We need a drive module for the flat robots we run in car parks and warehouses: two driven wheels side by side that steer by running at different speeds. Each module carries 1 t, two shifts a day, on dry, gritty concrete. We run these robots ourselves and fix them ourselves, so one mechanic has to be able to change a worn tyre with hand tools without opening anything greased. About 200 modules a year.

It bolts up to the robot's frame with eight M8 screws on a 150 mm circle, and cables go up through the open middle. The frame face can't be more than 240 mm above the floor, and the module has to turn inside a 480 mm circle. The robot also drives sideways, so it needs 90° of steering each way, and the controller must know the angle at switch-on without a homing run. Keep it under 40 kg so two people can lift it. I want 0.8 m/s, 1,200 N of pull all day and 3,000 N for a few seconds at a start. Both wheels must stay loaded over bumps and dips of 5 mm at steady pull. If power fails, it has to stop its 1 t from full speed within half a metre.

The robot has one 48 V servo drive per wheel, 20 A continuous and 50 A peak, plus 24 V for the small stuff. We're a turning and milling shop. We have no foundry tooling, and our small moulding press can't make sound plastic sections thicker than about 10 mm.

**Design reasoning**

**What one tonne asks of the module**

Each wheel carries 1,000 × 9.81 / 2 = 4,905 N. The starting pull is 1,500 N a wheel. Turning on the spot also scrubs the treads: with friction of 0.6 on a 45 mm running face, 0.6 × 4,905 × 0.045 / 4 = 33 N m a wheel.

**Fitting two drives inside the turning circle**

1. *Each motor lies on its wheel's axis, and the last gear stage sits inside the wheel.* The wheels are 180 mm across with a track of 346 mm. Placing the wheel outboard of that stage would move its outer face to about 254 mm from the middle, past the 240 mm radius. As laid out, the module sweeps 434 mm.

2. *Two planetary stages give 30:1.* A single stage with a 90-tooth ring would need a sun of about three teeth. Both stages use 18, 36 and 90 teeth. The first has a fixed ring and gives 6:1. The second has fixed planets and gives 5:1, and its ring is the wheel hub.

3. *The motor is a 750 W frameless set with an 86 mm stator.* It gives 2.39 N m at 3,000 rpm and 6 N m peak. At 90% efficiency the wheel gets 2.39 × 30 × 0.9 = 64.5 N m, or 717 N at the tread, and 1,800 N at peak. At 173 mm from the swivel axis the steady pull gives 124 N m a wheel against the 33 N m of scrub. Without gears the same motor would give 27 N.

4. *A spring-applied brake of 2.5 N m surrounds the front motor bearing.* It shares 10 mm of its 18 mm length with the bearing. Two brakes give 2 × 2.5 × 30 / 0.09 = 1,667 N.

**Keeping both wheels on the floor**

5. *Each drive hangs on its own arm.* One rocking axle would follow a slope across the track, but a dip under both wheels would leave the load on the robot's other wheels. The arm pivots 91 mm behind the axle and swings 11.8°, which is 18.6 mm at the wheel.

6. *The shocks stand ahead of the motors.* A 126 mm spring on top of an arm, whose upper edge is 150 mm above the floor, would reach 276 mm. Instead, a low nose on the arm takes the lower pin, and the upper pin is level with the top plate.

7. *The springs are 75 N/mm.* At 1 t each bears 4,905 × 91 / 194 = about 2,300 N and has used 18 of its 40 mm stroke. The buffer is met at 75 × 52.3 = 3,920 N, 1.7 times the static load. A polyurethane band rubbing with about 150 N damps each shock, so there is no oil to leak.

8. *The pivot is a 28 mm shaft of 42CrMo4.* The wheel stands outboard of the arm and tries to tip it, so two bushes sit 54 mm apart in a steel sleeve. The outer one carries about 7.5 kN, or 7,500 / (28 × 20) = 13 MPa, and the inner one 4.9 kN the other way. At the support's outer face the shaft bends with 7.5 × 66.5 − 4.9 × 12.1 = about 440 N m, or 440,000 / 2,155 = 204 MPa.

9. *The upper shaft's 12 mm pins swell toward their shoulders on a 30 mm radius.* The section then grows with the bending moment. The worst place is 12.3 mm across: 2,300 × 18.8 / 184 = 235 MPa.

**Steering without twisting off the cables**

10. *A bought four-point slewing ring carries the load and leaves the middle open.* It lies in a pocket of the 30 mm aluminium top plate. Its outer teeth turn a multi-turn absolute encoder through a 34-tooth pinion, so the angle is known at switch-on.

11. *Sensors trip at 100° each way, and a steel cam meets a solid stop at 115°.* That leaves 10° for correction while driving sideways. Seven leads pass a rubber grommet in the 70 mm bore. Each has at least 370 mm of slack above it, so the twist is at most 115 / 0.37 = 311° per metre.

**Wheel and gears that can be repaired**

12. *The tread is polyurethane moulded on its own rim.* Eight M6 screws on the outside release the rim, and the hub stays closed. A plain 150 mm rim would need a 15 mm tread, beyond our press. A knurled crown of 165 mm brings it down to 7.5 mm.

13. *Two 16014 bearings carry the hub, 32 mm apart.* With a side force of 0.6 × 4,905 N at the floor, the inner one sees 8.3 + 3.1 = 11.4 kN, against 25 kN static.

14. *Suns and planets are case-hardened 16MnCr5.* At peak, each second-stage mesh carries 36 / 0.009 / 3 = 1,333 N. The two ring gears are 42CrMo4 bought quenched and tempered, so no later quench distorts them.

**Making 200 a year**

- Plate, arms, supports, shields and covers are milled from 6061. This suits one-piece pockets and needs cutter radii in their corners.
- Shafts, hubs, axles, carriers and shock parts are turned. Bearing seats are ground where the fit needs it.
- External gears are hobbed, so each has a neck, a smaller seat or an open end for run-out. Ring teeth are broached straight through: the fixed ring is open at both ends, and the hub's bearing bores are wider than its tooth roots.
- The motor housing is an extruded section, bored afterwards. The cam is laser cut, with its holes finished on the mill.
- The tread and the small cable caps are moulded, with thin, even walls.
- Bought: slewing ring, motor sets, brakes, bearings, bushes, seals, springs, sensors, steering encoder, cables and fasteners.

**Putting it together**

1. Build each motor from the front shield backward: seal, shaft with bearing, brake, rotor, rear bearing, magnet, housing, cover and tie screws. Fit the encoder board and programme it before the lid goes on.
2. Build each reducer on its axle. Press the carrier home with the gear end of the sun on an anvil. Pack 40 g of grease, half in each stage.
3. Bolt sleeve, fixed ring, reducer and motor to each arm.
4. Fit grommet, pivot supports, encoder, slewing ring with its cam already on, pinion and sensors to the plate.
5. Fit the two shafts, shocks and arms, then the wheels and cables.

For larger repairs the wheel comes off first. Once its two cables are drawn out of the grommet, the pivot circlip and shock pin free the whole drive for the bench.

**Check against the brief**

- 1 t: to be tested. The hub bearings are calculated above; the pivot and upper shock pins only at standing load. Side force adds 2,943 × 0.096 = 283 N m to the pivot shaft's 440 N m, and 2,943 × 0.091 = 268 N m at right angles to it, making 771 N m or 358 MPa, and the buffer load puts 400 MPa in the pins. Fatigue at these loads, the slewing ring and the arms must be worked out before release.
- Frame face up to 240 mm: met, 215 mm unloaded and about 206 mm at 1 t.
- 480 mm circle: met, 434 mm.
- Eight M8 on 150 mm, open middle: met.
- 90° each way: met, 100° to the sensors.
- Angle at switch-on: met.
- Supply: met, 20 × 1,200 / 1,434 = 17 A a wheel steady and 50 × 3,000 / 3,600 = 42 A at a start; brakes and sensors run on 24 V.
- 40 kg: 35 kg estimated, to be weighed.
- 0.8 m/s: met, 100 rpm gives 0.94 m/s.
- Pull: met by the motors' ratings, 1,434 N continuous and 3,600 N peak; their temperature over a shift is to be tested.
- 5 mm bumps and dips at steady pull: bumps met by calculation at 1 t, about 7 mm up after drive reaction and friction. Dips not shown: 5.7 mm is left, but a die spring at its usual +10% of rate takes off (2,300 / 75 − 2,300 / 82.5) × 91 / 194 = 1.3 mm. Closer-rated springs or more stroke are needed, then a test. Below about 950 kg even nominal springs leave under 5 mm. With less than about 400 kg on the module, the springs' 920 N of preload holds the arms on their droop stops, and a wheel cannot follow a dip; the robot's lightest load must be asked of the buyer.
- Stop within 0.5 m: 0.942² / (2 × 1.667) = 0.27 m, and a 0.1 s brake delay adds 0.09 m. Met by calculation, to be tested.
- Tyre change: met, eight screws.
- Two shifts a day: tread wear, friction bands and gears to be tested.
- Grit: not shown. The reducers and the slewing ring's balls are sealed, but the ring's teeth and encoder pinion need a cover, and pivot bushes, shock eyes and shock rods need seals or wipers. None of these are in the model yet.

Three weak spots stay open. At a 3,000 N start the drive reaction uses up travel, leaving about 4.9 mm up or 2.7 mm down; more stroke would restore it. The upper shaft's circlip groove sees only 2,300 × 31.5 / 673 = 108 MPa nominal, but its sharp corners multiply that nearly threefold, so it needs rounder corners and a fatigue test. The unhardened hub teeth see an estimated 470 MPa on their flanks at peak torque, so their life has to be calculated, and they are the gears to inspect first.

design.py (build123d, millimetres) builds the pieces and their assembly, and ends with product, the parts list, where each made piece names the folder of its shop programs. Its other words: bodies: what moves as one, the first standing still; joins: how the copies of a body hold; joints: a tree, each at 0 in the pose drawn; stops: copies that meet at the end of a range; loops: pins that close a linkage; couples: gears, screws, belts and cables; rolls: how it runs on the floor; springs: their two ends; cables: drawn only; order: each copy with the way it comes from, and how far; show: about six seconds of the product at work; stands: false if it is held, hung or bolted down; mounted: what a wall, door or bench holds; along: threaded on before the wire is fixed; part_of: the larger machine; yearly: how many are made in a year; spec: the ratings, loads, sizes and flows of such a product; drives: what moves each axis; tools: tool points with their payload; tolerances: datums, sizes and fits that matter, by piece. Part 1 of 3:

FILE: design.py
"""AGV differential drive wheel module: two 48 V servo wheel drives on sprung arms under a slewing ring, rated for 1 t."""
import math

from build123d import *


# A drive's pieces have z along the axle, pointing outward, and x pointing forward.
# A size that ends in _AT is the distance of a piece's z = 0 from the middle of the module.


def circle_of(pitch_d, count, first=0):
    """Evenly spaced places on a pitch circle."""
    turns = [math.radians(first + 360 * k / count) for k in range(count)]
    return [(pitch_d / 2 * math.cos(t), pitch_d / 2 * math.sin(t)) for t in turns]


def either_side(*spots):
    return [(side * x, y) for side in (1, -1) for x, y in spots]


# ---- Fits and threads
LEAD = 0.5  # lead-in chamfer of bores and spigots
EDGE = 0.3  # lead-in chamfer of small holes and pins, and broken edges
SLIP = 0.04  # pilots and plain bearings: comes off the shaft
FLANGE_SLIP = 0.1  # the axle's turned flange in the arm's milled seat
TIGHT = 0.01  # bearing seats, k5
LOOSE = 0.02  # seats of standing inner rings, g6
PRESS = 0.03  # interference of large pins
CUP_PRESS, RACE_UNDER, NEEDLE_OVER = 0.015, 0.005, 0.025  # drawn cups: bore N6, pin h6, and the circle under the needles F8
DOWEL_PRESS, BUSH_PRESS, SEAL_PRESS = 0.02, 0.04, 0.2  # dowels in aluminium; oversize of wrapped bushes and of lip seals
PITCH = {2.5: 0.45, 3: 0.5, 4: 0.7, 5: 0.8, 6: 1, 8: 1.25}  # ISO 261 coarse
TAP_DRILL = {2.5: 2.05, 3: 2.5, 4: 3.3, 5: 4.2, 6: 5, 8: 6.8}
CLEAR = {2.5: 2.9, 3: 3.4, 4: 4.5, 5: 5.5, 6: 6.6, 8: 9}  # ISO 273 medium
COUNTERBORE = {3: (6, 3.5), 4: (8, 4.5), 6: (11, 6.5), 8: (14, 8.5)}  # for ISO 4762: across, deep
COUNTERSINK = {3: 6.72, 4: 8.96, 6: 13.44}  # for ISO 10642
BUTTON_HEAD = {2.5: (4.7, 1.5, 1.5), 4: (7.6, 2.2, 2.5), 5: (9.5, 2.75, 3)}  # ISO 7380: across, high, key
FINE = 1  # pitch of the sensors' and shocks' threads
# DIN 471 and DIN 472 by shaft or bore: groove diameter, groove width, ring thickness, ring width
CLIP = {12: (11.5, 1.1, 1, 1.8), 17: (16.2, 1.1, 1, 2.3), 20: (19, 1.3, 1.2, 2.6), 28: (26.6, 1.6, 1.5, 3.2),
        32: (33.7, 1.3, 1.2, 3.2), 35: (37, 1.6, 1.5, 3.4)}
CORD, CORD_GROOVE_W, CORD_GROOVE_DEPTH = 1.5, 2, 1.25  # static O-rings, squeezed 17%

# ---- Bought bearings, bushes and seals: bore, outside, width
REAR_BEARING = (12, 28, 8)  # 6001
FRONT_BEARING = (17, 35, 10)  # 6003
SUN_BEARING = (15, 32, 9)  # 6002
HUB_BEARING = (70, 110, 13)  # 16014, 25 kN static; it runs in the gears' grease
NEEDLES_1, THRUST_1 = (8, 12, 10), (8, 21, 1)  # HK0810, AS0821
NEEDLES_2, THRUST_2 = (10, 14, 15), (10, 24, 1)  # HK1015, AS1024
SHAFT_SEAL, HUB_SEAL = (17, 28, 5), (105, 120, 7)  # DIN 3760
WAVE_WASHER = (22, 27.5, 1)  # its waves are drawn as a flat ring of the fitted height
PIVOT_BUSH, PIVOT_WASHER = (28, 32, 20), (28, 48, 1.5)  # ISO 3547, ISO 6525
EYE_BUSH = (12, 14, 20)  # ISO 3547
SHIM = (20, 28, 2)  # DIN 988
PIN_WASHER, EARTH_WASHER = (13, 24, 2.5), (4.3, 9, 0.8)  # ISO 7089
SENSOR_WASHER = (12.2, 19, 1)  # its teeth are drawn as a flat ring
SUN_WASHER = (5.3, 15, 1.2)  # DIN 9021

# ---- Wheel
WHEEL_D, TREAD_W, TREAD_AT, TREAD_EDGE, TREAD_TAPER = 180, 50, 148, 2, 0.5
RIM_D, RIM_W, RIM_AT, RIM_EDGE = 150, 58, 146, 1.5
RIM_WEB, RIM_BORE = 6, 114.3
CROWN_D, CROWN_W, CROWN_EDGE = 165, 40, 1  # the tread wraps round this knurled band of the rim, which keeps its walls even
CROWN_AT = TREAD_AT + (TREAD_W - CROWN_W) / 2
WHEEL_SCREWS = circle_of(130, 8, 22.5)  # M6

# ---- Motor, 100 mm frame
FRAME, SCALLOP_R, CUSP_R = 100, 17, 2
COVER_AT, COVER_L = 23, 22
HOUSING_AT, HOUSING_L, HOUSING_W = COVER_AT + COVER_L, 52, 96
SHIELD_AT, SHIELD_L, FLANGE_T, FLANGE_R = HOUSING_AT + HOUSING_L, 20, 11, 5
MOTOR_SCREWS = circle_of(120, 4, 45)  # M6
MOTOR_PILOT_D, MOTOR_PILOT_L, MOTOR_RING_Z = 70, 6, 2
TIE_SCREWS, TIE_TAP = circle_of(97, 4, 45), 12  # M4
SPIGOT_L = 3  # of cover and shield in the housing
STATOR_D, STATOR_BORE, STACK_L, STACK_AT, WINDING_D, WINDING_L = 86, 50, 32, 55, 82, 6
ROTOR_D, ROTOR_BORE, STEP_BORE = 49, 20, 84
STATOR_SEAT_D, STATOR_SEAT_L, COVER_SPIGOT_D = STATOR_D + SLIP, STACK_AT + STACK_L - HOUSING_AT, STATOR_D - 2 * TIGHT
LIP_W, LIP_L, LIP_T, LIP_R = 62, 5, 1.8, 2
LID_D, LID_T, LID_RECESS_D, LID_RECESS = 84, 3, 84.4, 2.5
LID_AT = COVER_AT + LID_RECESS - LID_T
LID_SCREWS, LID_TAP = circle_of(72, 3, 60), 6.5  # M3
BOARD_D, BOARD_T, BOARD_AT = 62, 1.6, 28
BOARD_SCREWS, BOARD_TAP = circle_of(55, 3, 60), 5.5  # M2.5
LEDGE_D, LEDGE_Z, CAVITY_D, CAVITY_Z, WEB_BORE = 63, BOARD_AT + BOARD_T - COVER_AT, 48, 12, 20
LEAD_ROOM_D, LEAD_ROOM_Z, COVER_HUB_D = 76, 18, 36
WINDOW_W, WINDOW_L, WINDOW_Z, WINDOW_DEPTH, WINDOW_R = 17, 12, 14, 29, 4.5
REAR_BEARING_AT, FRONT_BEARING_AT, SHAFT_SEAL_AT = 39, 102, 114
SEAL_LIP_BORE = 22
EARTH_X, EARTH_Z, EARTH_TAP = 26, 17, 8.5  # M4
CAP_AT, CAP_L, CAP_W, CAP_H, CAP_WALL, CAP_R, CAP_EDGE, DRAFT = 27.5, 29.5, 30, 14, 2, 8, 3, 1
CAP_SCREWS, CAP_TAP = [(14, 14.5), (14, -14.5)], 7.5  # M4
EAR_R, EAR_H, NOTCH_R, MOUTH_W, MOUTH_H = 4.5, 9.5, 4, 21, 10.5
GLAND_T, GLAND_AT, GLAND_SQUEEZE = 5, HOUSING_AT + LIP_L, 2
POWER_D, SIGNAL_D, SENSOR_LEAD_D, STEER_LEAD_D = 9, 6, 4, 5
POWER_HOLE, SIGNAL_HOLE = (55, -5), (55, 6.5)
MAGNET_D, MAGNET_T, MAGNET_AT = 6, 2.5, 32  # magnetised across its diameter
HOLDER_D, HOLDER_L, STEM_D, STEM_L = 10, 5.5, 5, 7
SHAFT_AT = MAGNET_AT + HOLDER_L
SHAFT_STEP_D, COLLAR_D, COLLAR_AF, SHOULDER_D, NECK_D, NECK_AT = 16, 24, 21, 20, 12, 118

# ---- Brake: spring-applied, in the front shield round the bearing's hub. Both stop 1 t from full speed in 0.3 m
BRAKE_AT, BRAKE_D, BRAKE_BORE, BRAKE_L, BRAKE_TORQUE = 94.5, 75, 43, 18, 2.5
BRAKE_SCREWS, BRAKE_TAP, BRAKE_LEAD_AT = circle_of(56, 3, 60), 7, 103  # M4
BRAKE_RING_BORE = 5  # an O-ring round each screw, behind the brake, keeps the gears' grease off its disc
BRAKE_RING_SEAT_D = BRAKE_RING_BORE + 2 * CORD
DISC_AT, DISC_D, DISC_T, DISC_HUB_D, DISC_HUB_L, DISC_GAP, DISC_PLAY = 96.5, 66, 2, 32, 6.5, 0.2, 0.1
BRAKE_SEAT_D, SHIELD_HUB_D, SHIELD_HUB_AT = BRAKE_D + 0.1, 42, 99
CHANNEL_W, CHANNEL_X = 5, 43  # the way of its leads past the stator: width, and the centre of its round floor

# ---- Arm
ARM_AT, ARM_T, ARM_H, ARM_R, ARM_EDGE, ARM_BLEND = SHIELD_AT + SHIELD_L, 27, 120, 10, 2, 10
NOSE, NOSE_R, NOSE_RISE = (105, 37.5), 13, 3  # the shock's pin, ahead of and under the axle; the slope of the nose's back
PIVOT_REACH, TAIL_R = 91, 39
ARM_WEB, MOTOR_TAP, WASHER_SEAT_D, WASHER_SEAT = 11, 16, 49, 3
DROOP = 9  # how far the unloaded arms hang

# ---- Two planetary stages, 6 x 5 = 30 : 1
SUN_TEETH, PLANET_TEETH, RING_TEETH, PLANETS, BACKLASH = 18, 36, 90, 3, 0.05
MODULE_1, MODULE_2 = 0.8, 1
ORBIT_1 = circle_of(MODULE_1 * (SUN_TEETH + PLANET_TEETH), PLANETS)
ORBIT_2 = circle_of(MODULE_2 * (SUN_TEETH + PLANET_TEETH), PLANETS)
RING_AT, RING_W, RING_D = ARM_AT + ARM_WEB, 12, 108
RING_SCREWS, RING_DOWEL, RING_DOWEL_D, RING_DOWEL_L = circle_of(94, 8, 22.5), (47, 0), 5, 24  # M6
RING_DOWEL_REACH, FACE_RING_BORE = 4, 79  # into the axle; an O-ring on each face of the fixed ring, between its teeth and its screws
PLANET_1_W, PLANET_2_W, END_FLOAT = 10, 16, 0.2
PIN_HEAD_D, PIN_HEAD_T, PIN_SEAT_D = 14, 2, 7
CARRIER_AT, CARRIER_D, CARRIER_T, CARRIER_HUB_D, CARRIER_L = RING_AT + RING_W, 58, 6, 20, 17
CARRIER_RECESS_D, CARRIER_RECESS, HEX_AF, SUN_TAP = 16, 5, 12, 12.5
HEX_PRESS, HEX_BAND = 0.04, 0.01  # the sun's milled flats in the carrier's hexagon, which is broached H7: oversize, and each flat's tolerance
SUN_AT, SUN_BEARING_AT, SUN_END_AT = CARRIER_AT + CARRIER_RECESS, CARRIER_AT + CARRIER_L, 185
AXLE_AT, AXLE_FLANGE_T, AXLE_RECESS_D, AXLE_RECESS, AXLE_BORE = CARRIER_AT, 13.5, 67, 7.5, 26
AXLE_PILOT_L, AXLE_TAP, AXLE_DRILL, ABUTMENT_D = 5, 10, 12, 80
GEAR_2_AT, BEARING_GAP, HUB_FLOAT = 168, 0.5, 0.15  # the float keeps the two bearings from loading each other
AXLE_CAP_AT = GEAR_2_AT + PLANET_2_W + 2 * THRUST_2[2]
INNER_BEARING_AT, OUTER_BEARING_AT = GEAR_2_AT - BEARING_GAP - HUB_BEARING[2], AXLE_CAP_AT + BEARING_GAP
POST_D, POST_GAP_R, POST_SCREWS, POST_TAP = 69, 20, circle_of(52, PLANETS, 60), 15  # M8
PLANET_PIN_L, PLANET_PIN_AT = 35, 158
AXLE_CAP_T, AXLE_CAP_SEAT_L, GREASE_WAY_D = 16.5, BEARING_GAP + HUB_BEARING[2] + HUB_FLOAT, 3
HUB_AT, HUB_L, HUB_D, HUB_SPIGOT_D, HUB_TAP = RIM_AT, RIM_W, 140, 114, 12
HUB_CAP_AT, HUB_CAP_BORE, HUB_CAP_WEB, HUB_CAP_TIGHT = OUTER_BEARING_AT + HUB_BEARING[2], 104, 5, 0.09
HUB_CAP_L, HUB_CAP_EDGE, GREASE_PLUG = 8.5, 3, 5

# ---- Top plate
PLATE_Z, PLATE_T, PLATE_D, PLATE_EDGE, PLATE_ROUND, PLATE_BLEND, PLATE_CORNER = 178, 30, 210, 0.8, 2, 9, 3
LUG_IN, LUG_OUT, LUG_FRONT, PLATE_FRONT_R = 48, 71, 119, 95
PLATE_TAIL = 126
CABLE_BORE, CABLE_EDGE, POCKET_D, FLOOR_T, RING_PILOT_H, PINION_SLOT_W = 70, 2, 178, 13, 16, 42
GROMMET_D, GROMMET_T, GROMMET_Z, GROMMET_GRIP = 74, GLAND_T, 198, 0.4  # in a groove of the bore
GROMMET_HOLES = {"power": (POWER_D, either_side((8, 6))), "signal": (SIGNAL_D, either_side((20, 11))),
                 "sensor": (SENSOR_LEAD_D, [(-3, -16), (-12, -11)]), "steering": (STEER_LEAD_D, [(0, 18)])}
SLEW_SCREWS = circle_of(106, 8, 22.5)  # M6
SENSORS, SENSOR_D, SENSOR_L, SENSOR_GAP = either_side((35.5, -74)), 12, 82, 1
SENSOR_END_D, SENSOR_END_L, SENSOR_NUT_AF, SENSOR_NUT_T = 11.4, 16, 17, 4
SENSOR_LAMP_D, SENSOR_LAMP_Z = 2, 11
SENSOR_ROOM_D = 20  # keeps the pocket's wall away from each sensing face
UPPER_Y, UPPER_Z = -106, PLATE_Z + PLATE_T / 2
UPPER_D, UPPER_SHOULDER, UPPER_END, EYE_PIN_D = 20, 78, 121, 12
UPPER_BLEND_R, UPPER_ROOT_R = 30, 2  # each pin swells on the long radius and meets its shoulder on the short one
UPPER_ROOT_RISE = (UPPER_D - EYE_PIN_D) / 2 - LEAD
UPPER_BLEND_TURN = math.degrees(math.acos((UPPER_BLEND_R - UPPER_ROOT_RISE) / (UPPER_BLEND_R - UPPER_ROOT_R)))
UPPER_BLEND_END = UPPER_SHOULDER + UPPER_ROOT_R + (UPPER_BLEND_R - UPPER_ROOT_R) * math.sin(math.radians(UPPER_BLEND_TURN))

# ---- Swivel: a four-point slewing ring with outside teeth, which a bearing maker supplies to these sizes
SLEW_BORE, SLEW_SPLIT_D, SLEW_TOP_D, SLEW_INNER_H, SLEW_OUTER_H, SLEW_TEETH_H, SLEW_STEP = 80, 124, 166, 20, 16, 11, 8
SLEW_MODULE, SLEW_TEETH, PINION_TEETH = 1, 170, 34
SLEW_Z = PLATE_Z + FLOOR_T
VEHICLE_PCD, VEHICLE_TAP, SLEW_TAP, CAM_TAP = 150, 14, 16, 12
VEHICLE_HOLES = circle_of(VEHICLE_PCD, 8, 22.5)  # M8 for the vehicle's frame
CAM_SCREW, CAM_SCREWS = 6, circle_of(VEHICLE_PCD, 8)[1:4]
CAM_DOWELS, CAM_DOWEL_D, CAM_DOWEL_L = circle_of(VEHICLE_PCD, 32)[5:12:6], 8, 14  # they take the blow of the hard stop
CAM_DOWEL_FIT, CAM_SLOT_L = CAM_DOWEL_D + 2 * TIGHT, 9  # the second dowel stands in a slot that points at the first
SWIVEL_LIMIT, SWIVEL_STOP = 100, 115  # each way: the sensors switch at the limit, and the drives or brakes stop short of the hard stop
CAM_IN_R, CAM_OUT_R, CAM_T, CAM_CORNER = 63, 87, 6, 3
CAM_HALF = 180 - SWIVEL_LIMIT - math.degrees(math.atan2(SENSORS[0][0], -SENSORS[0][1]))
CAM_Z = SLEW_Z + SLEW_STEP - CAM_T
STOP_IN_R, STOP_H, STOP_BLEND, STOP_HALF = 64, SLEW_STEP - 1, 4.5, 180 - CAM_HALF - SWIVEL_STOP  # a land left standing in the pocket
ENCODER_Y = SLEW_MODULE * (SLEW_TEETH + PINION_TEETH) / 2
ENCODER_D, ENCODER_L, ENCODER_PILOT_D, ENCODER_PILOT_L, ENCODER_SHAFT_D, ENCODER_SHAFT_L, ENCODER_FLAT = 38, 40, 20, 5, 6, 20, 0.5
ENCODER_SCREWS, ENCODER_TAP, ENCODER_OUTLET_Z, ENCODER_OUTLET_TURN = circle_of(30, 3, 90), 8, -28, 225  # M3
PINION_Z, PINION_HUB_D, PINION_HUB_L, PINION_W = 193.5, 15, 6.5, 8

# ---- Pivot
AXLE_Z = WHEEL_D / 2
PIVOT_Y, PIVOT_Z = PIVOT_REACH, AXLE_Z + PIVOT_REACH * math.sin(math.radians(DROOP))  # level arms bring the axle under the swivel's axis
AXLE_Y = PIVOT_Y - PIVOT_REACH * math.cos(math.radians(DROOP))
PIVOT_D = 28
PIVOT_END, PIVOT_FLAT_R, PIVOT_FLAT_W, DOWEL_D, DOWEL_L = 146.5, 13, 8, 6, 20
SUPPORT_IN, SUPPORT_T, SUPPORT_R, SUPPORT_BACK, SUPPORT_HEAD = 36, 28, 24, 32, 24
SUPPORT_X, SUPPORT_H = SUPPORT_IN + SUPPORT_T / 2, PLATE_Z - PIVOT_Z
SUPPORT_SCREWS, SUPPORT_DOWELS, SUPPORT_TAP = [(0, -4), (0, 20)], [(-8, 8), (8, 8)], 21  # across and behind the pivot; M8
TAIL_SCREWS = either_side(*[(SUPPORT_X + x, PIVOT_Y + y) for x, y in SUPPORT_SCREWS])
TAIL_DOWELS = either_side(*[(SUPPORT_X + x, PIVOT_Y + y) for x, y in SUPPORT_DOWELS])
SLEEVE_AT = SUPPORT_IN + SUPPORT_T + PIVOT_WASHER[2] + 0.1
SLEEVE_L, SLEEVE_D, SLEEVE_SEAT_D = ARM_AT + ARM_T - WASHER_SEAT - SLEEVE_AT, 46, 40
SLEEVE_FLANGE_D, SLEEVE_FLANGE_T, SLEEVE_SCREWS, SLEEVE_TAP = 74, 10, circle_of(60, 6), 17.5  # M8; they carry the wheel's camber moment
PIVOT_CLIP_AT = SLEEVE_AT + SLEEVE_L + PIVOT_WASHER[2]

# ---- Shock: z from the lower pin toward the upper shaft. It holds no oil: a band on the piston rubs with 150 N and damps it
SHOCK_X = 104.5
STROKE = 40
NOSE_Y = AXLE_Y - NOSE[0] * math.cos(math.radians(DROOP)) + NOSE[1] * math.sin(math.radians(DROOP))
NOSE_Z = AXLE_Z - NOSE[0] * math.sin(math.radians(DROOP)) - NOSE[1] * math.cos(math.radians(DROOP))
SHOCK_L = math.hypot(UPPER_Y - NOSE_Y, UPPER_Z - NOSE_Z)
SHOCK_LEAN = math.degrees(math.atan2(NOSE_Y - UPPER_Y, UPPER_Z - NOSE_Z))
EYE_END, LOWER_EYE_D, UPPER_EYE_D, SEAT_D, TUBE_D = 10, 24, 22, 40, 21.5
LOWER_CONE_Z, LOWER_SEAT_Z, TUBE_TOP = (14, 17), 19, 83
UPPER_CONE_Z, UPPER_SEAT_Z, HEAD_END = (-8.5, -10), -12, -25
TUBE_BORE, GUIDE_THREAD, GUIDE_L, GUIDE_COLLAR, GUIDE_AF, TUBE_TAP = 17, 18, 12, 3, 19, 13.5
ROD_D, PISTON_L, ROD_THREAD, ROD_THREAD_L, HEAD_TAP, RELIEF_W, TOMMY_D = 14, 9, 10, 12, 13.5, 2, 3
BAND_BORE, BAND_T, BAND_W, BAND_SLIT, BAND_GROOVE_W = 13, 2.25, 4, 1, 5  # squeezed 11%; its slit lets the air past
BUFFER_D, BUFFER_L = 14, 12  # it has room to give 3 mm, and the guide is then still 2.5 short of the head
BUFFER_SEAT_D, BUFFER_SEAT, TUBE_DRILL, REAMER_SHORT = 14.5, 2, 16.5, 1
ROD_Z = TUBE_TOP - GUIDE_L - PISTON_L
ROD_L, TUBE_FLOOR = SHOCK_L + HEAD_END - ROD_Z, ROD_Z - STROKE - BUFFER_L
SPRING_D, SPRING_BORE, SPRING_WIRE_T, SPRING_TURNS = 40, 22, 5.2, 12.5
SPRING_FREE, SPRING_RATE = 138, 75  # N/mm; 1 t takes 18 mm of the stroke, and 30 with peak torque
HEAD_DRILL = HEAD_TAP + 2 * FINE
SPRING_L = SHOCK_L + UPPER_SEAT_Z - LOWER_SEAT_Z
CLEVIS_HEAD_D, CLEVIS_HEAD_T, CLEVIS_L, SPLIT_PIN_D, SPLIT_PIN_Z = 17, 3, 61, 3.2, 56
UPPER_CLIP_AT, EYE_CLIP_AT = LUG_OUT + SHIM[2], SHOCK_X + UPPER_EYE_D / 2 + 0.3


def arm_swing(shock_length):
    """The angle at the pivot between the shock's two ends."""
    a, b = math.hypot(UPPER_Y - PIVOT_Y, UPPER_Z - PIVOT_Z), math.hypot(NOSE_Y - PIVOT_Y, NOSE_Z - PIVOT_Z)
    return math.degrees(math.acos((a * a + b * b - shock_length**2) / (2 * a * b)))


BUMP = arm_swing(SHOCK_L) - arm_swing(SHOCK_L - STROKE)


# ---- Half sections of turned pieces: corners as (diameter, z) or (diameter, z, chamfer)
def groove(d, floor_d, z, width):
    """The four corners of a groove that starts at z; a negative width runs toward -z."""
    return [(d, z), (floor_d, z), (floor_d, z + width), (d, z + width)]


def clip_groove(size, d, z, way=1):
    return groove(d, CLIP[size][0], z, way * CLIP[size][1])


def tip_d(module, teeth):
    return module * (teeth + 2)


def tube(bore, outside, width, edge=0):
    return [(bore, 0, edge), (outside, 0, edge), (outside, width, edge), (bore, width, edge)]


def double_ended(half):
    """A shaft that is alike at both ends, from the corners of its +z half."""
    return [(d, -z, *edge) for d, z, *edge in reversed(half)] + half


def crown(start):
    """The corners of the rim's crown, for a piece that starts at start."""
    z = CROWN_AT - start
    return [(RIM_D, z), (CROWN_D, z, CROWN_EDGE), (CROWN_D, z + CROWN_W, CROWN_EDGE), (RIM_D, z + CROWN_W)]


RIM = [(HUB_D, 0, 1), (RIM_D, 0, LEAD), *crown(RIM_AT), (RIM_D, RIM_W, RIM_EDGE), (RIM_BORE, RIM_W, EDGE), (RIM_BORE, RIM_W - RIM_WEB, LEAD),
       (HUB_D, RIM_W - RIM_WEB)]
TREAD = [(RIM_D, 0), (WHEEL_D, TREAD_TAPER, TREAD_EDGE), (WHEEL_D, TREAD_W - TREAD_TAPER, TREAD_EDGE), (RIM_D, TREAD_W), *crown(TREAD_AT)[::-1]]
HUB_BORE, HUB_TEETH_D, HUB_SEAL_L = HUB_BEARING[1] - 2 * TIGHT, MODULE_2 * (RING_TEETH - 2), LEAD + HUB_SEAL[2]
HUB_TEETH_Z = (INNER_BEARING_AT + HUB_BEARING[2] - HUB_AT, OUTER_BEARING_AT - HUB_AT)
HUB = [(HUB_SEAL[1], 0, LEAD), (HUB_D - SLIP, 0, LEAD), (HUB_D - SLIP, HUB_L - RIM_WEB, 1), (HUB_SPIGOT_D, HUB_L - RIM_WEB),
       (HUB_SPIGOT_D, HUB_L, LEAD), (HUB_BORE, HUB_L, LEAD), (HUB_BORE, HUB_TEETH_Z[1]), (HUB_TEETH_D, HUB_TEETH_Z[1]),
       (HUB_TEETH_D, HUB_TEETH_Z[0]), (HUB_BORE, HUB_TEETH_Z[0]), (HUB_BORE, HUB_SEAL_L, LEAD), (HUB_SEAL[1], HUB_SEAL_L)]
HUB_CAP = [(HUB_CAP_BORE, 0, EDGE), (HUB_BORE + HUB_CAP_TIGHT, 0, LEAD), (HUB_BORE + HUB_CAP_TIGHT, HUB_CAP_L, HUB_CAP_EDGE), (0, HUB_CAP_L),
           (0, HUB_CAP_L - HUB_CAP_WEB), (HUB_CAP_BORE, HUB_CAP_L - HUB_CAP_WEB)]
RING_TEETH_D = MODULE_1 * (RING_TEETH - 2)
FIXED_RING = [(RING_TEETH_D, 0), (RING_D - SLIP, 0, LEAD), (RING_D - SLIP, RING_W, LEAD), (RING_TEETH_D, RING_W)]
AXLE_SEAT_D, AXLE_L, POST_FOOT_Z = HUB_BEARING[0] - LOOSE, AXLE_CAP_AT - AXLE_AT, GEAR_2_AT - AXLE_AT
SUN_BEARING_Z, AXLE_SEAT_Z = SUN_BEARING_AT - AXLE_AT, INNER_BEARING_AT - AXLE_AT
AXLE = [(AXLE_RECESS_D, 0, LEAD), (RING_D - FLANGE_SLIP, 0, LEAD), (RING_D - FLANGE_SLIP, AXLE_PILOT_L, LEAD), (HUB_SEAL[0], AXLE_PILOT_L),
        (HUB_SEAL[0], AXLE_FLANGE_T, 1), (ABUTMENT_D, AXLE_FLANGE_T), (ABUTMENT_D, AXLE_SEAT_Z),
        (AXLE_SEAT_D, AXLE_SEAT_Z), (AXLE_SEAT_D, POST_FOOT_Z), (POST_D, POST_FOOT_Z + 1), (POST_D, AXLE_L, LEAD),
        (AXLE_BORE, AXLE_L), (AXLE_BORE, SUN_BEARING_Z + SUN_BEARING[2]), (SUN_BEARING[1], SUN_BEARING_Z + SUN_BEARING[2]),
        *clip_groove(32, SUN_BEARING[1], SUN_BEARING_Z, -1), (SUN_BEARING[1], AXLE_RECESS, LEAD), (AXLE_RECESS_D, AXLE_RECESS)]
AXLE_CAP = [(GREASE_WAY_D, 0), (AXLE_SEAT_D, 0, LEAD), (AXLE_SEAT_D, AXLE_CAP_SEAT_L), (ABUTMENT_D, AXLE_CAP_SEAT_L), (ABUTMENT_D, AXLE_CAP_T, LEAD),
            (GREASE_WAY_D, AXLE_CAP_T)]
CARRIER = [(CARRIER_RECESS_D, 0, EDGE), (CARRIER_D, 0, LEAD), (CARRIER_D, CARRIER_T, LEAD), (CARRIER_HUB_D, CARRIER_T), (CARRIER_HUB_D, CARRIER_L, EDGE),
           (HEX_AF, CARRIER_L, LEAD), (HEX_AF, CARRIER_RECESS), (CARRIER_RECESS_D, CARRIER_RECESS)]
SUN_HEX_L, SUN_TEETH_Z, SUN_L = SUN_BEARING_AT + EDGE - SUN_AT, SUN_BEARING_AT + SUN_BEARING[2] - SUN_AT, SUN_END_AT - SUN_AT
SUN_HEX_D = 13.5  # over the hexagon's turned corners
SUN = [(0, 0), (SUN_HEX_D, 0, LEAD), (SUN_HEX_D, SUN_HEX_L), (SUN_BEARING[0] + TIGHT, SUN_HEX_L, EDGE), (SUN_BEARING[0] + TIGHT, SUN_TEETH_Z),
       (tip_d(MODULE_2, SUN_TEETH), SUN_TEETH_Z), (tip_d(MODULE_2, SUN_TEETH), SUN_L, EDGE), (0, SUN_L)]
PLANET_1 = tube(NEEDLES_1[1] - CUP_PRESS, tip_d(MODULE_1, PLANET_TEETH), PLANET_1_W, EDGE)
PLANET_2 = tube(NEEDLES_2[1] - CUP_PRESS, tip_d(MODULE_2, PLANET_TEETH), PLANET_2_W - END_FLOAT, EDGE)
JOURNAL_D, JOURNAL_L = NEEDLES_1[0] - RACE_UNDER, PLANET_1_W + 2 * THRUST_1[2] + END_FLOAT
PLANET_PIN = [(0, -JOURNAL_L - PIN_HEAD_T), (PIN_HEAD_D, -JOURNAL_L - PIN_HEAD_T, EDGE), (PIN_HEAD_D, -JOURNAL_L), (JOURNAL_D, -JOURNAL_L), (JOURNAL_D, 0),
              (PIN_SEAT_D + 0.025, 0), (PIN_SEAT_D + 0.025, CARRIER_T, EDGE), (0, CARRIER_T)]
SHAFT_REAR_D, SHAFT_FRONT_D, ROTOR_SEAT_D = REAR_BEARING[0] + TIGHT, FRONT_BEARING[0] + TIGHT, ROTOR_BORE - SLIP
SHAFT_REAR_Z, SHAFT_STACK_Z, SHAFT_FRONT_Z = REAR_BEARING_AT + REAR_BEARING[2] - SHAFT_AT, STACK_AT - SHAFT_AT, FRONT_BEARING_AT - SHAFT_AT
SHAFT_NECK_Z, SHAFT_TEETH_Z, SHAFT_L = NECK_AT - SHAFT_AT, RING_AT - SHAFT_AT, RING_AT + RING_W - LEAD - SHAFT_AT
COLLAR_Z, COLLAR_END_Z = SHAFT_STACK_Z + STACK_L, SHIELD_HUB_AT - SHAFT_AT
MOTOR_SHAFT = [(STEM_D, 0, EDGE), (SHAFT_REAR_D, 0, LEAD), (SHAFT_REAR_D, SHAFT_REAR_Z), (SHAFT_STEP_D, SHAFT_REAR_Z, EDGE), (SHAFT_STEP_D, SHAFT_STACK_Z - 1),
               (ROTOR_SEAT_D, SHAFT_STACK_Z - 1, LEAD), (ROTOR_SEAT_D, COLLAR_Z), (COLLAR_D, COLLAR_Z, LEAD), (COLLAR_D, COLLAR_END_Z, EDGE),
               (SHOULDER_D, COLLAR_END_Z), (SHOULDER_D, SHAFT_FRONT_Z, EDGE), (SHAFT_FRONT_D, SHAFT_FRONT_Z),
               *clip_groove(17, SHAFT_FRONT_D, SHAFT_FRONT_Z + FRONT_BEARING[2]),
               (SHAFT_FRONT_D, SHAFT_NECK_Z, LEAD), (NECK_D, SHAFT_NECK_Z), (NECK_D, SHAFT_TEETH_Z), (tip_d(MODULE_1, SUN_TEETH), SHAFT_TEETH_Z),
               (tip_d(MODULE_1, SUN_TEETH), SHAFT_L, EDGE), (0, SHAFT_L), (0, STEM_L + 2), (STEM_D, STEM_L + 2)]
MAGNET_HOLDER = [(MAGNET_D + SLIP, 0, EDGE), (HOLDER_D, 0, EDGE), (HOLDER_D, HOLDER_L, EDGE), (STEM_D - SLIP, HOLDER_L),
                 (STEM_D - SLIP, HOLDER_L + STEM_L, EDGE), (0, HOLDER_L + STEM_L), (0, MAGNET_T), (MAGNET_D + SLIP, MAGNET_T)]
PINION = [(ENCODER_SHAFT_D, 0, EDGE), (PINION_HUB_D, 0, EDGE), (PINION_HUB_D, PINION_HUB_L), (tip_d(SLEW_MODULE, PINION_TEETH), PINION_HUB_L, EDGE),
          (tip_d(SLEW_MODULE, PINION_TEETH), PINION_HUB_L + PINION_W, EDGE), (ENCODER_SHAFT_D, PINION_HUB_L + PINION_W, EDGE)]
SLEEVE_FACE_Z = ARM_AT - SLEEVE_AT
SLEEVE = [(PIVOT_BUSH[1], 0, LEAD), (SLEEVE_D, 0, LEAD), (SLEEVE_D, SLEEVE_FACE_Z - SLEEVE_FLANGE_T), (SLEEVE_FLANGE_D, SLEEVE_FACE_Z - SLEEVE_FLANGE_T, LEAD),
          (SLEEVE_FLANGE_D, SLEEVE_FACE_Z, LEAD), (SLEEVE_SEAT_D - SLIP, SLEEVE_FACE_Z), (SLEEVE_SEAT_D - SLIP, SLEEVE_L, LEAD), (PIVOT_BUSH[1], SLEEVE_L, LEAD)]
PIVOT_SHAFT = double_ended([*clip_groove(28, PIVOT_D - SLIP, PIVOT_CLIP_AT), (PIVOT_D - SLIP, PIVOT_END, LEAD), (0, PIVOT_END)])
UPPER_SHAFT = double_ended([*clip_groove(20, UPPER_D - SLIP, UPPER_CLIP_AT), (UPPER_D - SLIP, UPPER_SHOULDER, LEAD), (EYE_PIN_D - SLIP, UPPER_SHOULDER),
                            *clip_groove(12, EYE_PIN_D - SLIP, EYE_CLIP_AT), (EYE_PIN_D - SLIP, UPPER_END, 0.8), (0, UPPER_END)])
REAMED_Z, BAND_GROOVE_Z = TUBE_FLOOR + BUFFER_SEAT + REAMER_SHORT, (PISTON_L - BAND_GROOVE_W) / 2
SHOCK_TUBE = [(0, -EYE_END), (LOWER_EYE_D, -EYE_END, 1), (LOWER_EYE_D, LOWER_CONE_Z[0]), (SEAT_D, LOWER_CONE_Z[1]), (SEAT_D, LOWER_SEAT_Z, EDGE),
              (TUBE_D, LOWER_SEAT_Z), (TUBE_D, TUBE_TOP, EDGE),
              (GUIDE_THREAD, TUBE_TOP), (GUIDE_THREAD, TUBE_TOP - TUBE_TAP), (TUBE_BORE, TUBE_TOP - TUBE_TAP), (TUBE_BORE, REAMED_Z), (TUBE_DRILL, REAMED_Z),
              (TUBE_DRILL, TUBE_FLOOR + BUFFER_SEAT), (BUFFER_SEAT_D, TUBE_FLOOR + BUFFER_SEAT), (BUFFER_SEAT_D, TUBE_FLOOR), (0, TUBE_FLOOR)]
SHOCK_HEAD = [(ROD_THREAD, HEAD_END), (TUBE_D, HEAD_END, 1), (TUBE_D, UPPER_SEAT_Z), (SEAT_D, UPPER_SEAT_Z, EDGE), (SEAT_D, UPPER_CONE_Z[1]),
              (UPPER_EYE_D, UPPER_CONE_Z[0]), (UPPER_EYE_D, EYE_END, 1), (0, EYE_END), (0, HEAD_END + HEAD_DRILL),
              (ROD_THREAD - FINE, HEAD_END + HEAD_DRILL), (ROD_THREAD - FINE, HEAD_END + HEAD_TAP), (ROD_THREAD, HEAD_END + HEAD_TAP)]
SHOCK_ROD = [(0, 0), (TUBE_BORE - 0.1, 0, LEAD), *groove(TUBE_BORE - 0.1, BAND_BORE, BAND_GROOVE_Z, BAND_GROOVE_W),
             (TUBE_BORE - 0.1, PISTON_L, EDGE), (ROD_D - SLIP, PISTON_L), (ROD_D - SLIP, ROD_L, LEAD),
             *groove(ROD_THREAD, ROD_THREAD - 1.5 * FINE, ROD_L, RELIEF_W)[1:], (ROD_THREAD, ROD_L + ROD_THREAD_L, 0.8), (0, ROD_L + ROD_THREAD_L)]
ROD_GUIDE = [(ROD_D, -GUIDE_L, LEAD), (GUIDE_THREAD, -GUIDE_L, 0.7), *groove(GUIDE_THREAD, GUIDE_THREAD - 1.4 * FINE, -RELIEF_W, RELIEF_W)[:3],
             (TUBE_D, 0), (TUBE_D, GUIDE_COLLAR, EDGE), (ROD_D, GUIDE_COLLAR, EDGE)]
CLEVIS_PIN = [(0, -CLEVIS_L), (EYE_PIN_D - SLIP, -CLEVIS_L, 0.8), (EYE_PIN_D - SLIP, 0), (CLEVIS_HEAD_D, 0), (CLEVIS_HEAD_D, CLEVIS_HEAD_T, 0.8),
              (0, CLEVIS_HEAD_T)]


# ---- Sketches and features that several pieces share
ABOVE, BELOW = (Align.CENTER, Align.CENTER, Align.MIN), (Align.CENTER, Align.CENTER, Align.MAX)


def chamfered(corners):
    """A half section's corners as (radius, z), with their chamfers cut."""
    points, out = [Vector(c[0] / 2, c[1]) for c in corners], []
    for k, (corner, here) in enumerate(zip(corners, points)):
        edge = corner[2] if len(corner) > 2 else 0
        near = (points[k - 1], points[(k + 1) % len(points)])
        out += [here + (other - here).normalized() * edge for other in near] if edge else [here]
    return [(p.X, p.Y) for p in out]


def half_section(corners):
    return Plane.XZ * Face(Wire.make_polygon(chamfered(corners)))


def flank(module, teeth, inner_r, outer_r, thinning, count=3):
    """Points of a 20 degree involute flank, as (radius, angle from the tooth's middle)."""
    pressure = math.radians(20)
    base_r = module * teeth / 2 * math.cos(pressure)
    half = (math.pi / 2 - thinning / module) / teeth + math.tan(pressure) - pressure
    low, high = (math.sqrt(max(r * r / base_r**2 - 1, 0)) for r in (inner_r, outer_r))
    rolls = [math.sqrt(low**2 + (high**2 - low**2) * k / (count - 1)) for k in range(count)]
    return [(base_r * math.hypot(1, t), half - t + math.atan(t)) for t in rolls]


def polar(r, angle):
    return Vector(r * math.cos(angle), r * math.sin(angle))


def toothed(module, teeth, inside=False):
    """A gear's outline with a tooth on +x; inside: the opening of a ring gear, which has a tooth on +x too."""
    inner_r, outer_r = (module * (teeth / 2 + h) for h in ((-1, 1.25) if inside else (-1.25, 1)))
    side = flank(module, teeth, inner_r, outer_r, -BACKLASH if inside else BACKLASH)
    step, edges = 2 * math.pi / teeth, []
    for k in range(teeth):
        mid = (k + inside / 2) * step
        up, down = [polar(r, mid - a) for r, a in side], [polar(r, mid + a) for r, a in reversed(side)]
        foot, heel, next_foot = (polar(inner_r, mid + a) for a in (-side[0][1], side[0][1], step - side[0][1]))
        edges += [Edge.make_three_point_arc(*up), Edge.make_three_point_arc(up[-1], polar(outer_r, mid), down[0]), Edge.make_three_point_arc(*down),
                  Edge.make_three_point_arc(heel, polar(inner_r, mid + step / 2), next_foot)]
        if side[0][0] > inner_r + 0.01:
            edges += [Edge.make_line(foot, up[0]), Edge.make_line(down[-1], heel)]
    return Face(Wire(edges))


def tooth_gaps(module, teeth, z=0):
    """What the hob takes from a blank."""
    return Plane.XY.offset(z) * Face(Wire.make_circle(tip_d(module, teeth) / 2 + 1), [toothed(module, teeth).outer_wire()])


def scalloped(width, z=0):
    """The motor's square section, hollowed at the corners for the flange screws."""
    with BuildSketch(Plane.XY.offset(z)) as section:
        Rectangle(width, width)
        with GridLocations(FRAME, FRAME, 2, 2):
            Circle(SCALLOP_R, mode=Mode.SUBTRACT)
        fillet(section.vertices(), CUSP_R)
    return section.sketch


def facing(z, way=1):
    """The plane of a face across z that looks along way, with x and y as in the piece or y reversed."""
    return Plane((0, 0, z), x_dir=(1, 0, 0), z_dir=(0, 0, way))


def holes(plane, spots, d, depth, lead=0, far_lead=0):
    """Holes into a face, with a lead-in at the mouth and, if they go through, at the far end."""
    way = -1 if plane.z_dir.Z < -0.5 else 1
    with Locations(plane), Locations(*[(x, way * y) for x, y in spots]):
        Cylinder(d / 2, depth, align=BELOW, mode=Mode.SUBTRACT)
        if lead:
            Cone(d / 2, d / 2 + lead, lead, align=BELOW, mode=Mode.SUBTRACT)
        if far_lead:
            with Locations((0, 0, -depth)):
                Cone(d / 2 + far_lead, d / 2, far_lead, align=ABOVE, mode=Mode.SUBTRACT)


def tapped(plane, spots, size, depth):
    """Blind threads, drilled three pitches deeper."""
    holes(plane, spots, size, depth)
    holes(plane, spots, TAP_DRILL[size], depth + 3 * PITCH[size])


def counterbored(plane, spots, size, depth, edge=0):
    holes(plane, spots, CLEAR[size], depth)
    holes(plane, spots, *COUNTERBORE[size], edge)


def countersunk(plane, spots, size, depth):
    holes(plane, spots, CLEAR[size], depth, (COUNTERSINK[size] - CLEAR[size]) / 2)


def cross_hole(d, z=0):
    """A hole along x through a round piece."""
    with BuildSketch(Plane.YZ) as section:
        with Locations((0, z)):
            Circle(d / 2)
    extrude(section.sketch, amount=SEAT_D, both=True, mode=Mode.SUBTRACT)


def ring_groove(plane):
    """The groove of an O-ring in a face."""
    with BuildSketch(plane) as section:
        Circle((FACE_RING_BORE + CORD + CORD_GROOVE_W) / 2)
        Circle((FACE_RING_BORE + CORD - CORD_GROOVE_W) / 2, mode=Mode.SUBTRACT)
    extrude(section.sketch, amount=-CORD_GROOVE_DEPTH, mode=Mode.SUBTRACT)


def channel(start, end):
    """The way of the brake's leads, between two z."""
    with BuildSketch(facing(start)) as section:
        with Locations((CHANNEL_X - CHANNEL_W, 0)):
            SlotCenterToCenter(2 * CHANNEL_W, CHANNEL_W)
    extrude(section.sketch, amount=end - start, mode=Mode.SUBTRACT)


def sector(radius, middle, half):
    """A wedge from the axis that reaches past radius, half degrees to each side of middle."""
    return [(0, 0), *[polar(2 * radius, math.radians(middle + a)) for a in (-half, 0, half)]]


def turned(corners):
    with BuildPart() as piece:
        revolve(half_section(corners), Axis.Z)
    return piece.part


CENTRE = [(0, 0)]


# ---- Frame
def plate_outline():
    with BuildSketch() as outline:
        Circle(PLATE_D / 2)
        Rectangle(2 * LUG_OUT, LUG_FRONT, align=(Align.CENTER, Align.MAX))
        Rectangle(2 * (SUPPORT_IN + SUPPORT_T), PLATE_TAIL, align=(Align.CENTER, Align.MIN))
        Rectangle(2 * LUG_IN, LUG_FRONT, align=(Align.CENTER, Align.MAX), mode=Mode.SUBTRACT)
        Circle(PLATE_FRONT_R)
        fillet([v for v in outline.vertices() if 1 < abs(v.Y) < LUG_FRONT - 1], PLATE_BLEND)
        fillet([v for v in outline.vertices() if abs(v.Y) > LUG_FRONT - 1], PLATE_CORNER)
    return outline.sketch


def plate_pocket():
    """The slewing ring's pocket, the room round the sensors, and the slot behind for the encoder's pinion."""
    with BuildSketch() as pocket:
        Circle(POCKET_D / 2)
        with Locations(*SENSORS):
            Circle(SENSOR_ROOM_D / 2)
        Rectangle(PINION_SLOT_W, PLATE_TAIL + PLATE_BLEND, align=(Align.CENTER, Align.MIN))
    return pocket.sketch


def pocket_floor():
    """The pocket less the land between the sensors, whose two ends stop the cam."""
    pocket = plate_pocket()
    with BuildSketch() as floor:
        add(pocket)
        Polygon(*sector(POCKET_D, -90, STOP_HALF), align=None, mode=Mode.SUBTRACT)
        Circle(STOP_IN_R)
        fillet([v for v in floor.vertices() if v.Y < -STOP_IN_R and abs(v.X) < POCKET_D / 2 * math.sin(math.radians(STOP_HALF + 1))], STOP_BLEND)
    return floor.sketch


ENCODER_HOLES = [(x, ENCODER_Y + y) for x, y in ENCODER_SCREWS]


def make_top_plate():
    top, floor, under = facing(PLATE_T), facing(FLOOR_T), facing(0, -1)
    pilot_d, pilot_top = SLEW_BORE - SLIP, FLOOR_T + RING_PILOT_H
    with BuildPart() as plate:
        extrude(plate_outline(), amount=PLATE_T)
        chamfer(plate.edges().group_by(Axis.Z)[0], PLATE_EDGE)
        fillet(plate.edges().group_by(Axis.Z)[-1], PLATE_ROUND)
        extrude(facing(FLOOR_T + STOP_H) * plate_pocket(), amount=PLATE_T, mode=Mode.SUBTRACT)
        chamfer(plate.edges(Select.NEW).group_by(Axis.Z)[-1], EDGE)
        extrude(floor * pocket_floor(), amount=STOP_H, mode=Mode.SUBTRACT)
        revolve(half_section([(0, FLOOR_T), (pilot_d, FLOOR_T), (pilot_d, pilot_top, LEAD), (0, pilot_top)]), Axis.Z)
        holes(facing(pilot_top), CENTRE, CABLE_BORE, pilot_top, CABLE_EDGE, CABLE_EDGE)
        counterbored(under, SLEW_SCREWS, 6, FLOOR_T, EDGE)
        holes(under, SENSORS, SENSOR_D, FLOOR_T)
        holes(facing(GROMMET_Z - PLATE_Z + GROMMET_T), CENTRE, GROMMET_D, GROMMET_T)
        holes(under, [(0, ENCODER_Y)], ENCODER_PILOT_D, FLOOR_T, LEAD)
        counterbored(floor, ENCODER_HOLES, 3, FLOOR_T)
        counterbored(top, TAIL_SCREWS, 8, PLATE_T, EDGE)
        holes(under, TAIL_DOWELS, DOWEL_D - DOWEL_PRESS, DOWEL_L / 2 + 1, EDGE)
        holes(Plane.YZ.offset(LUG_OUT), [(UPPER_Y, UPPER_Z - PLATE_Z)], UPPER_D, 2 * LUG_OUT, LEAD)
    return plate.part


def make_cable_grommet():
    """Drawn free. It grips all seven leads and keeps them off the bore, so that steering pulls on no cap or sensor."""
    with BuildPart() as grommet:
        Cylinder(GROMMET_D / 2, GROMMET_T, align=ABOVE)
        for d, spots in GROMMET_HOLES.values():
            holes(facing(GROMMET_T), spots, d - GROMMET_GRIP, GROMMET_T)
    return grommet.part


def support_outline():
    """x backward from the pivot, y up."""
    with BuildSketch() as outline:
        Circle(SUPPORT_R)
        lean = math.atan2(SUPPORT_H - SUPPORT_HEAD, SUPPORT_BACK) - math.acos(SUPPORT_R / math.hypot(SUPPORT_BACK, SUPPORT_H - SUPPORT_HEAD))
        Polygon((-SUPPORT_R, 0), polar(SUPPORT_R, lean), (SUPPORT_BACK, SUPPORT_H - SUPPORT_HEAD), (SUPPORT_BACK, SUPPORT_H), (-SUPPORT_R, SUPPORT_H),
                align=None)
    return outline.sketch

def make_pivot_support():
    top = Plane((0, SUPPORT_H, SUPPORT_T / 2), x_dir=(0, 0, 1), z_dir=(0, 1, 0))
    with BuildPart() as support:
        extrude(support_outline(), amount=SUPPORT_T)
        chamfer(support.edges().filter_by(Plane.XY), LEAD)
        holes(facing(SUPPORT_T), CENTRE, PIVOT_D, SUPPORT_T, LEAD, LEAD)
        tapped(top, SUPPORT_SCREWS, 8, SUPPORT_TAP)
        holes(top, SUPPORT_DOWELS, DOWEL_D + 2 * TIGHT, DOWEL_L / 2 + 1, EDGE)
        holes(Plane((-SUPPORT_R, 0, SUPPORT_T / 2), z_dir=(-1, 0, 0)), CENTRE, 6, SUPPORT_R)  # set screw
    return support.part


def make_pivot_shaft():
    with BuildPart() as shaft:
        revolve(half_section(PIVOT_SHAFT), Axis.Z)
        with Locations(*[(PIVOT_FLAT_R, 0, way * SUPPORT_X) for way in (1, -1)]):  # flats for the set screws
            Box(PIVOT_D, PIVOT_D, PIVOT_FLAT_W, align=(Align.MIN, Align.CENTER, Align.CENTER), mode=Mode.SUBTRACT)
    return shaft.part


def make_upper_shaft():
    """The pins for the shocks leave its shoulders on a ground blend of two radii, and are left unplated as far as the eyes."""
    with BuildPart() as shaft:
        revolve(half_section(UPPER_SHAFT), Axis.Z)
        with BuildSketch(Plane.XZ):
            with BuildLine():
                blend = JernArc(((EYE_PIN_D - SLIP) / 2, UPPER_BLEND_END), (0, -1), UPPER_BLEND_R, UPPER_BLEND_TURN)
                root = JernArc(blend @ 1, blend % 1, UPPER_ROOT_R, 90 - UPPER_BLEND_TURN)
                Polyline(root @ 1, (0, UPPER_SHOULDER), (0, UPPER_BLEND_END), blend @ 0)
            make_face()
            mirror(about=Plane.XZ)
        revolve(axis=Axis.Z)
    return shaft.part


def cam_outline():
    with BuildSketch() as outline:
        Circle(CAM_OUT_R)
        Circle(CAM_IN_R, mode=Mode.SUBTRACT)
        Polygon(*sector(CAM_OUT_R, 90, CAM_HALF), align=None, mode=Mode.INTERSECT)
        fillet(outline.vertices(), CAM_CORNER)
    return outline.sketch


def cam_slot():
    with BuildSketch() as slot:
        with Locations(CAM_DOWELS[1]):
            SlotOverall(CAM_SLOT_L, CAM_DOWEL_FIT)
    return slot.sketch


def make_limit_cam():
    """Trips the two sensors; further on, its end meets the land in the plate's pocket."""
    with BuildPart() as cam:
        extrude(cam_outline(), amount=CAM_T)
        countersunk(facing(0, -1), CAM_SCREWS, CAM_SCREW, CAM_T)
        holes(facing(0, -1), CAM_DOWELS[:1], CAM_DOWEL_FIT, CAM_T)
        extrude(cam_slot(), amount=CAM_T, mode=Mode.SUBTRACT)
    return cam.part


def make_encoder_pinion():
    with BuildPart() as pinion:
        revolve(half_section(PINION), Axis.Z)
        extrude(tooth_gaps(SLEW_MODULE, PINION_TEETH, PINION_HUB_L), amount=PINION_W, mode=Mode.SUBTRACT)
        holes(Plane((PINION_HUB_D / 2, 0, PINION_HUB_L / 2), z_dir=(1, 0, 0)), CENTRE, 3, PINION_HUB_D / 2)
    return pinion.part


# ---- Arms
PIVOT = (-PIVOT_REACH, 0)
SLEEVE_HOLES = [(x - PIVOT_REACH, y) for x, y in SLEEVE_SCREWS]


def arm_outline():
    """The right arm's: y points down."""
    half, (nose_x, nose_y) = ARM_H / 2, NOSE
    back = Vector(NOSE) + polar(NOSE_R, math.radians(NOSE_RISE - 90))
    to_corner = Vector(half - ARM_R - nose_x, half - ARM_R - nose_y)
    under_turn = math.atan2(to_corner.Y, to_corner.X) - math.acos((NOSE_R - ARM_R) / to_corner.length)
    with BuildSketch() as outline:
        RectangleRounded(ARM_H, ARM_H, ARM_R)
        with Locations(NOSE):
            Circle(NOSE_R)
        Polygon(back, Vector(NOSE) + polar(NOSE_R, under_turn), Vector(half - ARM_R, half - ARM_R) + polar(ARM_R, under_turn),
                back - polar(nose_x - half + ARM_R, math.radians(NOSE_RISE)), align=None)
        with Locations((-PIVOT_REACH / 2, 0)):
            SlotCenterToCenter(PIVOT_REACH, 2 * TAIL_R)
        fillet([v for v in outline.vertices() if abs(abs(v.X) - half) < 0.01 and abs(v.Y) < half - ARM_R - 1], ARM_BLEND)
    return outline.sketch


def make_right_arm():
    outer, inner = facing(ARM_T), facing(0, -1)
    with BuildPart() as arm:
        extrude(arm_outline(), amount=ARM_T)
        fillet(arm.edges().filter_by(Plane.XY), ARM_EDGE)
        holes(outer, CENTRE, RING_D, ARM_T - ARM_WEB, LEAD)
        holes(inner, CENTRE, MOTOR_PILOT_D, ARM_WEB, 1)
        counterbored(inner, RING_SCREWS, 6, ARM_WEB)
        holes(facing(ARM_WEB), [RING_DOWEL], RING_DOWEL_D - DOWEL_PRESS, ARM_WEB, EDGE)
        ring_groove(facing(ARM_WEB))
        tapped(inner, MOTOR_SCREWS, 6, MOTOR_TAP)
        holes(outer, [NOSE], EYE_PIN_D, ARM_T, LEAD, LEAD)
        holes(inner, [PIVOT], SLEEVE_SEAT_D, ARM_T, LEAD)
        tapped(inner, SLEEVE_HOLES, 8, SLEEVE_TAP)
        holes(outer, [PIVOT], WASHER_SEAT_D, WASHER_SEAT)
    return arm.part


def make_left_arm():
    right = make_right_arm()
    with BuildPart() as arm:
        add(right)
        mirror(about=Plane.XZ, mode=Mode.REPLACE)
    return arm.part


def make_pivot_sleeve():
    with BuildPart() as sleeve:
        revolve(half_section(SLEEVE), Axis.Z)
        holes(facing(SLEEVE_FACE_Z), SLEEVE_SCREWS, CLEAR[8], SLEEVE_FLANGE_T)
    return sleeve.part


# ---- Motor
def make_motor_housing():
    with BuildPart() as housing:
        extrude(scalloped(HOUSING_W), amount=HOUSING_L)
        holes(facing(0, -1), CENTRE, STATOR_SEAT_D, STATOR_SEAT_L, LEAD)
        holes(facing(HOUSING_L), CENTRE, STEP_BORE, HOUSING_L, LEAD)
        holes(facing(HOUSING_L), TIE_SCREWS, CLEAR[4], HOUSING_L)
        channel(0, HOUSING_L)
    return housing.part


COVER_SIDE = Plane((FRAME / 2, 0, 0), x_dir=(0, 0, 1), z_dir=(1, 0, 0))  # the face under the cable cap: x along the axle
COVER_CAP_SCREWS = [(CAP_AT - COVER_AT + x, y) for x, y in CAP_SCREWS]
REAR_SEAT_Z = REAR_BEARING_AT - WAVE_WASHER[2] - COVER_AT


def make_rear_cover():
    rear, front = facing(0, -1), facing(COVER_L + SPIGOT_L)
    with BuildPart() as cover:
        extrude(scalloped(FRAME), amount=COVER_L)
        chamfer(cover.edges().group_by(Axis.Z)[0], LEAD)
        revolve(half_section([(0, COVER_L), (COVER_SPIGOT_D, COVER_L), (COVER_SPIGOT_D, COVER_L + SPIGOT_L, LEAD), (0, COVER_L + SPIGOT_L)]), Axis.Z)
        with BuildSketch(COVER_SIDE) as lip:
            with Locations((COVER_L, 0)):
                Rectangle(LIP_L, LIP_W, align=(Align.MIN, Align.CENTER))
            fillet(lip.vertices().group_by(Axis.X)[-1], LIP_R)
        extrude(amount=-LIP_T)
        with BuildSketch(facing(LEAD_ROOM_Z)):
            Circle(LEAD_ROOM_D / 2)
            Circle(COVER_HUB_D / 2, mode=Mode.SUBTRACT)
        extrude(amount=COVER_L, mode=Mode.SUBTRACT)
        holes(front, CENTRE, REAR_BEARING[1], COVER_L + SPIGOT_L - REAR_SEAT_Z, LEAD)
        for d, depth in ((LID_RECESS_D, LID_RECESS), (LEDGE_D, LEDGE_Z), (CAVITY_D, CAVITY_Z), (WEB_BORE, COVER_L)):
            holes(rear, CENTRE, d, depth)
        counterbored(rear, TIE_SCREWS, 4, COVER_L)
        tapped(facing(LID_RECESS, -1), LID_SCREWS, 3, LID_TAP)
        tapped(facing(LEDGE_Z, -1), BOARD_SCREWS, 2.5, BOARD_TAP)
        with BuildSketch(COVER_SIDE):
            with Locations((WINDOW_Z, 0)):
                RectangleRounded(WINDOW_L, WINDOW_W, WINDOW_R)
        extrude(amount=-WINDOW_DEPTH, mode=Mode.SUBTRACT)
        channel(LEAD_ROOM_Z, COVER_L + SPIGOT_L)
        tapped(COVER_SIDE, COVER_CAP_SCREWS, 4, CAP_TAP)
        tapped(Plane((EARTH_X, FRAME / 2, EARTH_Z), z_dir=(0, 1, 0)), CENTRE, 4, EARTH_TAP)
    return cover.part


FRONT_SEAT_Z, SEAL_SEAT_Z = FRONT_BEARING_AT + FRONT_BEARING[2] - SHIELD_AT, SHAFT_SEAL_AT + SHAFT_SEAL[2] - SHIELD_AT
SHIELD_CLIP_Z = FRONT_BEARING_AT - SHIELD_AT - CLIP[35][1]
SHIELD_HUB_Z, BRAKE_SEAT_Z, CHANNEL_END_Z = SHIELD_HUB_AT - SHIELD_AT, BRAKE_AT + BRAKE_L - SHIELD_AT, BRAKE_LEAD_AT + CHANNEL_W / 2 - SHIELD_AT


def flange_outline(z=0):
    with BuildSketch(Plane.XY.offset(z)) as outline:
        RectangleRounded(FRAME, FRAME, FLANGE_R)
    return outline.sketch


def make_front_shield():
    rear, pilot_d = facing(-SPIGOT_L, -1), MOTOR_PILOT_D - SLIP
    with BuildPart() as shield:
        extrude(scalloped(FRAME), amount=SHIELD_L - FLANGE_T)
        extrude(flange_outline(SHIELD_L - FLANGE_T), amount=FLANGE_T)
        revolve(half_section([(0, -SPIGOT_L), (STEP_BORE - SLIP, -SPIGOT_L, LEAD), (STEP_BORE - SLIP, 0), (0, 0)]), Axis.Z)
        revolve(half_section([(0, SHIELD_L), (pilot_d, SHIELD_L),
                              *groove(pilot_d, MOTOR_PILOT_D - 2 * CORD_GROOVE_DEPTH, SHIELD_L + MOTOR_RING_Z, CORD_GROOVE_W),
                              (pilot_d, SHIELD_L + MOTOR_PILOT_L, LEAD), (0, SHIELD_L + MOTOR_PILOT_L)]), Axis.Z)
        holes(rear, CENTRE, BRAKE_SEAT_D, SPIGOT_L + BRAKE_SEAT_Z, LEAD)
        with Locations((0, 0, SHIELD_HUB_Z)):
            Cylinder(SHIELD_HUB_D / 2, BRAKE_SEAT_Z - SHIELD_HUB_Z, align=ABOVE)
        channel(-SPIGOT_L, CHANNEL_END_Z)
        countersunk(facing(SHIELD_L + MOTOR_PILOT_L), BRAKE_SCREWS, 4, SHIELD_L + MOTOR_PILOT_L - BRAKE_SEAT_Z)
        holes(facing(BRAKE_SEAT_Z, -1), BRAKE_SCREWS, BRAKE_RING_SEAT_D, CORD_GROOVE_DEPTH)
        holes(facing(SHIELD_HUB_Z, -1), CENTRE, FRONT_BEARING[1], FRONT_SEAT_Z - SHIELD_HUB_Z, LEAD)
        holes(facing(SHIELD_CLIP_Z, -1), CENTRE, *CLIP[35][:2])
        holes(facing(FRONT_SEAT_Z, -1), CENTRE, SHAFT_SEAL[1], SEAL_SEAT_Z - FRONT_SEAT_Z, LEAD)
        holes(facing(SHIELD_L + MOTOR_PILOT_L), CENTRE, SEAL_LIP_BORE, SHIELD_L)
        holes(facing(SHIELD_L), MOTOR_SCREWS, CLEAR[6], FLANGE_T)
        tapped(facing(0, -1), TIE_SCREWS, 4, TIE_TAP)
    return shield.part


def make_encoder_lid():
    with BuildPart() as lid:
        Cylinder(LID_D / 2, LID_T, align=ABOVE)
        countersunk(facing(0, -1), LID_SCREWS, 3, LID_T)
    return lid.part
